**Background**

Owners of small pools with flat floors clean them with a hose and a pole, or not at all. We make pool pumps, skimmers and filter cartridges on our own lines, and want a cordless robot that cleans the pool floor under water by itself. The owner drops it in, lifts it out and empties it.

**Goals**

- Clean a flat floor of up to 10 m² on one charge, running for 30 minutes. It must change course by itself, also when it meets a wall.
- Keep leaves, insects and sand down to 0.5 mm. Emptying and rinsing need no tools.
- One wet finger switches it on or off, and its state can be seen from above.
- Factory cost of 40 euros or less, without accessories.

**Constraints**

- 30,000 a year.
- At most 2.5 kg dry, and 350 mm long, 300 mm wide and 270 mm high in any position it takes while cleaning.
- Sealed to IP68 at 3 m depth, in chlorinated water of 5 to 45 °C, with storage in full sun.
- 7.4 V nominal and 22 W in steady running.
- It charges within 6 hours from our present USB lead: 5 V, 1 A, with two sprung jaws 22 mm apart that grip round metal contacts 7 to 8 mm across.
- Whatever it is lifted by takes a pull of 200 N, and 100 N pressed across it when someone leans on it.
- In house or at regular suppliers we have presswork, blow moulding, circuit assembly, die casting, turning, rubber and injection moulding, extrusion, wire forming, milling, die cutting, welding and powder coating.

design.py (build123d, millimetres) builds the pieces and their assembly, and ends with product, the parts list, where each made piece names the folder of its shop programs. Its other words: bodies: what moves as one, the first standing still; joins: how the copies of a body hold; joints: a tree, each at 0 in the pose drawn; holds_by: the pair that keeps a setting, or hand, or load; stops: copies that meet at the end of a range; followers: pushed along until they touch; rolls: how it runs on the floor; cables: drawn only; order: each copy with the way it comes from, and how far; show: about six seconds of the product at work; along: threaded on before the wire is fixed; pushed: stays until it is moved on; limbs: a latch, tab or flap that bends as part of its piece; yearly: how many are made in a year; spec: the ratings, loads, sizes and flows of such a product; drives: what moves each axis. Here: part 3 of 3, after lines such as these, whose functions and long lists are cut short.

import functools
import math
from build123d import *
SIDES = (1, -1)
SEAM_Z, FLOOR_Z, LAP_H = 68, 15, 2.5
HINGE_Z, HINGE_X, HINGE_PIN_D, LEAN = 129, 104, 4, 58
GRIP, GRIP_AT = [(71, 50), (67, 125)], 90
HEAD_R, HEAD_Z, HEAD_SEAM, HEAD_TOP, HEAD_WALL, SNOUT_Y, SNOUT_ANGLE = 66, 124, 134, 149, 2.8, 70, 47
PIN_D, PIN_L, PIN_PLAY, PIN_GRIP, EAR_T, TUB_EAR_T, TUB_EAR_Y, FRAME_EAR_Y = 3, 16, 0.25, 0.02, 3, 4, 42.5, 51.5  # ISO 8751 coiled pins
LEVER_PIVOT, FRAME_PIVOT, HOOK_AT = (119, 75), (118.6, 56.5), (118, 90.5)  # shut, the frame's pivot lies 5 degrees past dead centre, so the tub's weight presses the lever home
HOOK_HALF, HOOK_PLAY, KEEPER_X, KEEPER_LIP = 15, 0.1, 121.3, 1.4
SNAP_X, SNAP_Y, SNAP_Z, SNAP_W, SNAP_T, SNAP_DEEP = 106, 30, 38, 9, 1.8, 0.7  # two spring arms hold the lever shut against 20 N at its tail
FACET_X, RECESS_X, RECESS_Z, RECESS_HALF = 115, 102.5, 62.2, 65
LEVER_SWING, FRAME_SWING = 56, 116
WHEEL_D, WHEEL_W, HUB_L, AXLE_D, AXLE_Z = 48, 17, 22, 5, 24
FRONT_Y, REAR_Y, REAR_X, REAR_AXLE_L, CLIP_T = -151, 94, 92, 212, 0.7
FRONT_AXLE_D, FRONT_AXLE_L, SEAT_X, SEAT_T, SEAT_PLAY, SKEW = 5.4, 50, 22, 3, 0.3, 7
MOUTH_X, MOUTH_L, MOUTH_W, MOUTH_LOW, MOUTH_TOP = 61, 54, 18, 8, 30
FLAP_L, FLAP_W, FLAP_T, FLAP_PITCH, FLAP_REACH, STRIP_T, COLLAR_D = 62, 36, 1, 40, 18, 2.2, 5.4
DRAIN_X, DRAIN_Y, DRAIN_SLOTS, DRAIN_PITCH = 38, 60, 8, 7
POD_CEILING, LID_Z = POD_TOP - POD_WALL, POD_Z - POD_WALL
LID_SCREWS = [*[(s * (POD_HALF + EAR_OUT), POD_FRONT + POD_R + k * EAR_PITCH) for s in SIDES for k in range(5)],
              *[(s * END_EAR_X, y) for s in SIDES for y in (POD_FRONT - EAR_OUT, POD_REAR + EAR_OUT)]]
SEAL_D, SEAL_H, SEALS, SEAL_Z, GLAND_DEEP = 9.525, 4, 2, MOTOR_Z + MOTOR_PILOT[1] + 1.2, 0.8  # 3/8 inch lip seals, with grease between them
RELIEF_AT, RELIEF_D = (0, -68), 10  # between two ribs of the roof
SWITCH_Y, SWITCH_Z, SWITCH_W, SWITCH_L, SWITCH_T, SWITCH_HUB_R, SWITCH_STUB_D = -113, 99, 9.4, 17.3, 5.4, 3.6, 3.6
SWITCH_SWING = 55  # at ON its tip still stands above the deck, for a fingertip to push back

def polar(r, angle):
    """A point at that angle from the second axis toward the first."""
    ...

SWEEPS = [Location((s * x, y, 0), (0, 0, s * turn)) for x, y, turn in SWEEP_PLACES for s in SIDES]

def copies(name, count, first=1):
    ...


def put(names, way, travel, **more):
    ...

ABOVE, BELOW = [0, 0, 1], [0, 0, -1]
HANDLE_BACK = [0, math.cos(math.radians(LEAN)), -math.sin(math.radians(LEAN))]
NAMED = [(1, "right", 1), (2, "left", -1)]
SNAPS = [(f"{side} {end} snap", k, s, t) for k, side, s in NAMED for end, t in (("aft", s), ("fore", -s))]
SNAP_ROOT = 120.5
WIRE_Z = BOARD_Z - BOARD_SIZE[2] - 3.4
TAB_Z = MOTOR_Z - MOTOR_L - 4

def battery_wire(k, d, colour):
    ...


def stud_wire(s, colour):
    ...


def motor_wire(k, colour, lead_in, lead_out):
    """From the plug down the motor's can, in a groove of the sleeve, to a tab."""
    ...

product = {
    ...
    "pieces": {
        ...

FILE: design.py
        "Relief valve": {"bought": f"cartridge relief valve {RELIEF_D} mm, opens at 40 kPa, PC body, silicone seat, stainless spring", "material": "PC", "finish": "black plastic", "grams": 1},
    },

    "bodies": {
        "frame": ["Tub-1"],
        "head": ["Head base-1", "Head lid-1", "Stop fork-1", "Right arc-1", "Left arc-1", *copies("Head screw", 4), "Pivot washer-1", "Pivot screw-1"],
        "handle": ["Handle-1", "Float cap-1", "Float core-1", *copies("Handle pin", 2)],
        "impeller": ["Impeller-1", "Pump motor rotor-1", *copies("Impeller clip", 2)],
        "front wheel": ["Wheel-1", "Front axle-1"],
        **{f"{side} wheel": [f"Wheel-{k + 1}"] for k, side, _ in NAMED},
        **{f"{side} latch frame": [f"Latch frame-{k}"] for k, side, _ in NAMED},
        **{f"{side} latch lever": [f"Latch lever-{k}", *copies("Latch pin", 4, 4 * k - 3)] for k, side, _ in NAMED},
        "switch": ["Switch lever-1", "Switch magnet-1"],
    },
    "joins": [
        # ASA is bonded with methacrylate, and the cloths are melted into the plastic with a hot platen
        ["Stop fork-1", "Head base-1", "glue"], ["Right arc-1", "Head lid-1", "glue"], ["Left arc-1", "Head lid-1", "glue"], ["Float cap-1", "Handle-1", "glue"],
        ["Sieve mesh-1", "Sieve frame-1", "weld"], ["Wheel-1", "Front axle-1", "press"], ["Motor sleeve-1", "Pump motor-1", "press"],
        ["Lamp window-1", "Pod housing-1", "glue"], ["Relief valve-1", "Pod housing-1", "glue"], ["Switch magnet-1", "Switch lever-1", "glue"], ["Switch friction pad-1", "Pod housing-1", "glue"], ["Battery pad-1", "Pod housing-1", "glue"],
        *[[f"{name} plug-1", "Control board-1", "solder"] for name in ("Battery", "Motor", "Stud")],
        # The handle's pins and the front axle hold by their knurls, the latch pins by their spring, the floor blades by their barbs. The studs are potted over their O-rings.
        *[join for k in (1, 2) for join in ([f"Handle pin-{k}", "Handle-1", "press"], [f"Shaft seal-{k}", "Pod housing-1", "press"],
                                            [f"Drain screen-{k}", "Tub-1", "weld"], [f"Contact stud-{k}", "Pod housing-1", "glue"])],
        *[[pin, f"Latch lever-{k}", "press"] for k in (1, 2) for pin in copies("Latch pin", 4, 4 * k - 3)],
        *[[blade, "Tub-1", "press"] for blade in copies("Floor blade", len(SWEEPS))],
    ],
    "joints": [
        {"name": "impeller", "type": "hinge", "on": "frame", "moves": "impeller", "at": [0, 0, POD_CEILING], "axis": [0, 0, 1]},
        # Its weight lays the handle on a stop in air; in water, drag lays it over and its float raises it.
        {"name": "handle", "type": "hinge", "on": "frame", "moves": "handle", "at": [0, 0, HINGE_Z], "axis": [1, 0, 0], "range": [0, 2 * LEAN], "holds_by": "load"},
        {"name": "head", "type": "hinge", "on": "frame", "moves": "head", "at": [0, 0, HEAD_SEAM], "axis": [0, 0, 1]},
        {"name": "front wheel", "type": "ball", "on": "frame", "moves": "front wheel", "at": [-SEAT_X, FRONT_Y, AXLE_Z], "axis": [1, 0, 0], "range": {"tilt": [0, SKEW], "lean": [-0.4, 0]}},
        *[{"name": f"{side} wheel", "type": "hinge", "on": "frame", "moves": f"{side} wheel", "at": [s * REAR_X, REAR_Y, AXLE_Z], "axis": [1, 0, 0]} for _, side, s in NAMED],
        # Pulled out by its tail, a lever lifts the frame's hook off the keeper; the frame is then flipped outward and hangs clear of the cover.
        *[{"name": f"{side} latch lever", "type": "hinge", "on": "frame", "moves": f"{side} latch lever", "at": [s * LEVER_PIVOT[0], 0, LEVER_PIVOT[1]], "axis": [0, -s, 0],
           "range": [0, LEVER_SWING], "holds_by": "hand"} for _, side, s in NAMED],
        *[{"name": f"{side} latch frame", "type": "hinge", "on": f"{side} latch lever", "moves": f"{side} latch frame", "at": [s * FRAME_PIVOT[0], 0, FRAME_PIVOT[1]], "axis": [0, s, 0],
           "range": [0, FRAME_SWING], "holds_by": "hand"} for _, side, s in NAMED],
        {"name": "switch", "type": "hinge", "on": "frame", "moves": "switch", "at": [0, SWITCH_Y, SWITCH_Z], "axis": [-1, 0, 0], "range": [0, SWITCH_SWING],
         "holds_by": ["Switch friction pad-1", "Switch lever-1"]},
    ],
    "stops": [
        *[{"joint": "handle", "at": at, "between": ["Handle-1", "Cover-1"]} for at in (0, 2 * LEAN)],
        *[{"joint": "front wheel.tilt", "at": at, "between": ["Front axle-1", "Tub-1"]} for at in (0, SKEW)],
        {"joint": "switch", "at": 0, "between": ["Switch lever-1", "Cover-1"]},
        {"joint": "switch", "at": SWITCH_SWING, "between": ["Switch lever-1", "Pod housing-1"]},
        *[{"joint": f"{side} latch lever", "at": at, "between": [f"Latch lever-{k}", shell]} for k, side, _ in NAMED for at, shell in ((0, "Tub-1"), (LEVER_SWING, "Cover-1"))],
    ],
    # The swirl and the off-centre jets turn the head on until a catch of the floating handle stops one of its arms. It meets four catches a turn: a high one after a long run, then the low one beside it.
    "followers": [{"joint": "head", "between": ["Stop fork-1", "Handle-1"], "toward": 1, "runs_on": 90},
                  *[{"joint": f"{side} latch frame", "between": [f"Latch frame-{k}", "Cover-1"], "pushed": True} for k, side, _ in NAMED],
                  *[{"joint": name, "between": [name, "Tub-1"], "toward": -1} for name, *_ in SNAPS]],
    "drives": [{"joint": "impeller", "by": ["Pump motor-1", "Pump motor rotor-1"], "rated": 0.026, "peak": 0.08, "speed": 4400 * 6}],
    "rolls": {"along": [0, -1, 0], "wheels": [["front wheel.turn", "Wheel-1"], ["right wheel", "Wheel-2"], ["left wheel", "Wheel-3"]]},
    "limbs": [*[{"name": f"{side} {kind.lower()} flap", "of": f"{kind} flap-{k}", "box": [[-FLAP_L, -FLAP_W, -1], [FLAP_L, FLAP_REACH - 6, 2]],
                 "at": [s * x, y + FLAP_REACH - 6, z + way * FLAP_T / 2], "axis": [-way, 0, 0], "range": [0, swing]}
                for kind, x, y, z, way, swing in (("Intake", MOUTH_X, 0, MOUTH_TOP, 1, 60), ("Drain", DRAIN_X, DRAIN_Y, FLOOR_Z, -1, 25)) for k, side, s in NAMED],
              *[{"name": name, "of": f"Latch lever-{k}", "box": [[RECESS_X, t * SNAP_Y - 4, SNAP_Z - SNAP_W / 2 - 1], [SNAP_ROOT, t * SNAP_Y + 4, SNAP_Z + SNAP_W / 2 + 1]],
                 "at": [s * SNAP_ROOT, s * t * (SNAP_Y - SNAP_T / 2), SNAP_Z], "axis": [0, 0, t], "range": [0, 3.5]} for name, k, s, t in SNAPS]],
    # Rails: VBAT, 7.4 V from the pack (3 A running, 8 A at the start or in a jam; the 4 A time-lag fuse opens if a jam lasts); +5V, 10 mA from U2, behind the reed switch SW1 under the lever's magnet;
    # VBUS, 5 V 1 A from the USB clip lead on the two studs, to the charger U3.
    # On the studs' 5 V the controller wakes through D7, shows the charge and keeps the motor off.
    # Pump motor: low-side MOSFET Q1, shunt R1 and its amplifier U4, through the motor plug and a 20 AWG pair; its own thermal cut-out opens the circuit whatever Q1 does.
    # Pack: battery plug, 20 AWG pair, thermistor and balance leads.
    # Water sensor: the studs, pulsed by U1 through the stud plug and a 24 AWG pair. Lamps: on the board, under the window. The raised lever cuts the controller and so the motor.
    "cables": [
        battery_wire(0, 1.8, "red"), battery_wire(1, 1.8, "black"), battery_wire(2, 1.2, "yellow"), battery_wire(3, 1.2, "white"),
        motor_wire(0, "red", [((-17.9, -13, WIRE_Z), (0, 1, 0))], [((-13.3, -1, TAB_Z), (1, 1, 0))]),
        motor_wire(1, "black", [((-13.2, -18.4, WIRE_Z - 1), (0.2, 1, -0.6))], [((-5, -11.5, TAB_Z), (1, 0.2, 0)), ((8, -8, TAB_Z), (1, 0.55, 0)), ((13.3, -1, TAB_Z), (0.2, 1, 0))]),
        stud_wire(1, "red"), stud_wire(-1, "black"),
    ],
    "order": [
        {"group": "lever", "steps": [{"put": ["Switch lever-1"]}, put("Switch magnet-1", [0, 1, 0], 8)]},
        {"group": "board", "steps": [{"put": ["Control board-1"]}, put(["Battery plug-1", "Motor plug-1", "Stud plug-1"], BELOW, 10)]},
        {"group": "motor", "steps": [{"put": ["Motor plate-1"]}, put(["Pump motor-1", "Pump motor rotor-1"], BELOW, 35), put(copies("Motor screw, locking patch", 2), ABOVE, 15),
                                     put("Motor sleeve-1", BELOW, 50)]},
        {"group": "pod", "steps": [
            {"put": ["Pod housing-1"]}, *[put(seal, BELOW, 40) for seal in copies("Shaft seal", SEALS)], put("@motor", BELOW, 55), put(copies("Motor plate screw", 2), BELOW, 70),
            put(copies("Stud O-ring", 2), ABOVE, 15), put(copies("Contact stud", 2), ABOVE, 30),
            put(copies("Ring terminal", 2), BELOW, 15), put(copies("Stud washer", 2), BELOW, 15), put(copies("Stud nut", 2), BELOW, 15),
            put(["Lamp window-1", "Relief valve-1", "Switch friction pad-1"], ABOVE, 15), put("@board", BELOW, 20), put(copies("Board screw", 4), BELOW, 22),
            put("Battery pad-1", BELOW, 22), put("Battery pack-1", BELOW, 22), put("Pod O-ring-1", BELOW, 10), put("Pod lid-1", BELOW, 50),
            put(copies("Lid screw", len(LID_SCREWS)), BELOW, 20), put("Impeller clip-1", [-1, 0, 0], 10), put("Impeller-1", ABOVE, 15), put("Impeller clip-2", [-1, 0, 0], 10),
            put("@lever", ABOVE, 15)]},
        {"group": "head", "steps": [{"put": ["Head base-1"]}, put("Stop fork-1", [1, 0, 0], 10), put("Head lid-1", ABOVE, 25), put(copies("Head screw", 4), BELOW, 30),
                                    put(["Right arc-1", "Left arc-1"], ABOVE, 10)]},
        {"group": "handle", "steps": [{"put": ["Handle-1"]}, put("Float core-1", HANDLE_BACK, 12), put("Float cap-1", HANDLE_BACK, 12)]},
        {"group": "top", "steps": [
            {"put": ["Cover-1"]}, put("Pump throat-1", ABOVE, 40), put(copies("Throat screw", 3), ABOVE, 45), put("@head", ABOVE, 40), put("Pivot washer-1", BELOW, 70), put("Pivot screw-1", BELOW, 80),
            put("@handle", ABOVE, 45, path=[[0, 0, 3], [0, -3, 8], [0, 0, 34]]), *[put(f"Handle pin-{k}", [s, 0, 0], 35) for k, _, s in NAMED], put("@pod", BELOW, 65), put(copies("Pod screw", 4), BELOW, 45)]},
        {"group": "sieve", "steps": [{"put": ["Sieve frame-1"]}, put("Sieve mesh-1", BELOW, 10)]},
        {"group": "front", "steps": [{"put": ["Front axle-1"]}, put("Wheel-1", [-1, 0, 0], 40)]},
        {"put": ["Tub-1"]},
        put(copies("Drain screen", 2), ABOVE, 55), put(copies("Intake flap", 2), ABOVE, 45), put(copies("Flap strip", 2), ABOVE, 45), put(copies("Flap screw", 4), ABOVE, 50),
        put(copies("Drain flap", 2) + copies("Ballast", 2) + copies("Floor blade", len(SWEEPS)), BELOW, 20), put(copies("Flap strip", 2, 3), BELOW, 15),
        put(copies("Flap screw", 4, 5) + copies("Ballast screw", 4), BELOW, 20),
        put("@front", BELOW, 45), put("Axle plate-1", BELOW, 25), put(copies("Axle plate screw", 2), BELOW, 20),
        put(copies("Wheel", 2, 2), BELOW, 45), put("Rear axle-1", [1, 0, 0], 230), put(copies("Axle clip", 2), BELOW, 20),
        *[step for k, _, s in NAMED for step in (put(f"Latch lever-{k}", [s, 0, 0], 30, turn={"at": [s * LEVER_PIVOT[0], 0, LEVER_PIVOT[1]], "axis": [0, -s, 0], "angle": 10}),
                                                 *[put(f"Latch pin-{4 * k - 3 + n}", [0, -s * t, 0], PIN_L + 2) for n, t in enumerate(SIDES)])],
        put("@sieve", ABOVE, 25), put("@top", ABOVE, 60),
        *[step for k, _, s in NAMED for step in (put(f"Latch frame-{k}", [s, 0, 0], 30, path=[[0, 0, KEEPER_LIP + 0.1], [s * 30, 0, 0]]),
                                                 *[put(f"Latch pin-{4 * k - 1 + n}", BELOW, 60, path=[[0, -s * t * 36, 0], [-s * 5, 0, 0], [0, 0, -60]]) for n, t in enumerate(SIDES)])],
    ],
    "show": [
        {"move": {"switch": SWITCH_SWING}, "seconds": 0.5},
        {"move": {"roll": 300, "front wheel.tilt": SKEW, "impeller": 1800, "right intake flap": 50, "left intake flap": 50}, "seconds": 1.5},
        {"move": {"handle": LEAN, "impeller": 3000}, "seconds": 1.2},
        {"move": {"handle": 2 * LEAN, "roll": 0, "front wheel.tilt": 0, "impeller": 4800}, "seconds": 1.5},
        {"move": {"handle": LEAN, "impeller": 5760}, "seconds": 0.8},
        {"move": {"right intake flap": 0, "left intake flap": 0, "switch": 0}, "seconds": 0.4},
        {"move": {"right latch lever": LEVER_SWING, "left latch lever": LEVER_SWING}, "seconds": 0.6},
    ],
    "spec": {"grams": 2270, "volts": 7.4, "watts": 22, "run_hours": 0.5, "ip": 68, "depth_m": 3, "use": "outdoor, wet", "celsius": [5, 45],
             "loads": [{"on": "Handle-1", "newtons": 200, "at": [0, polar(GRIP_AT, LEAN)[0], HINGE_Z + polar(GRIP_AT, LEAN)[1]], "way": [0, math.sin(math.radians(LEAN)), math.cos(math.radians(LEAN))]},
                       {"joint": "handle", "newtons": 100}]},
}
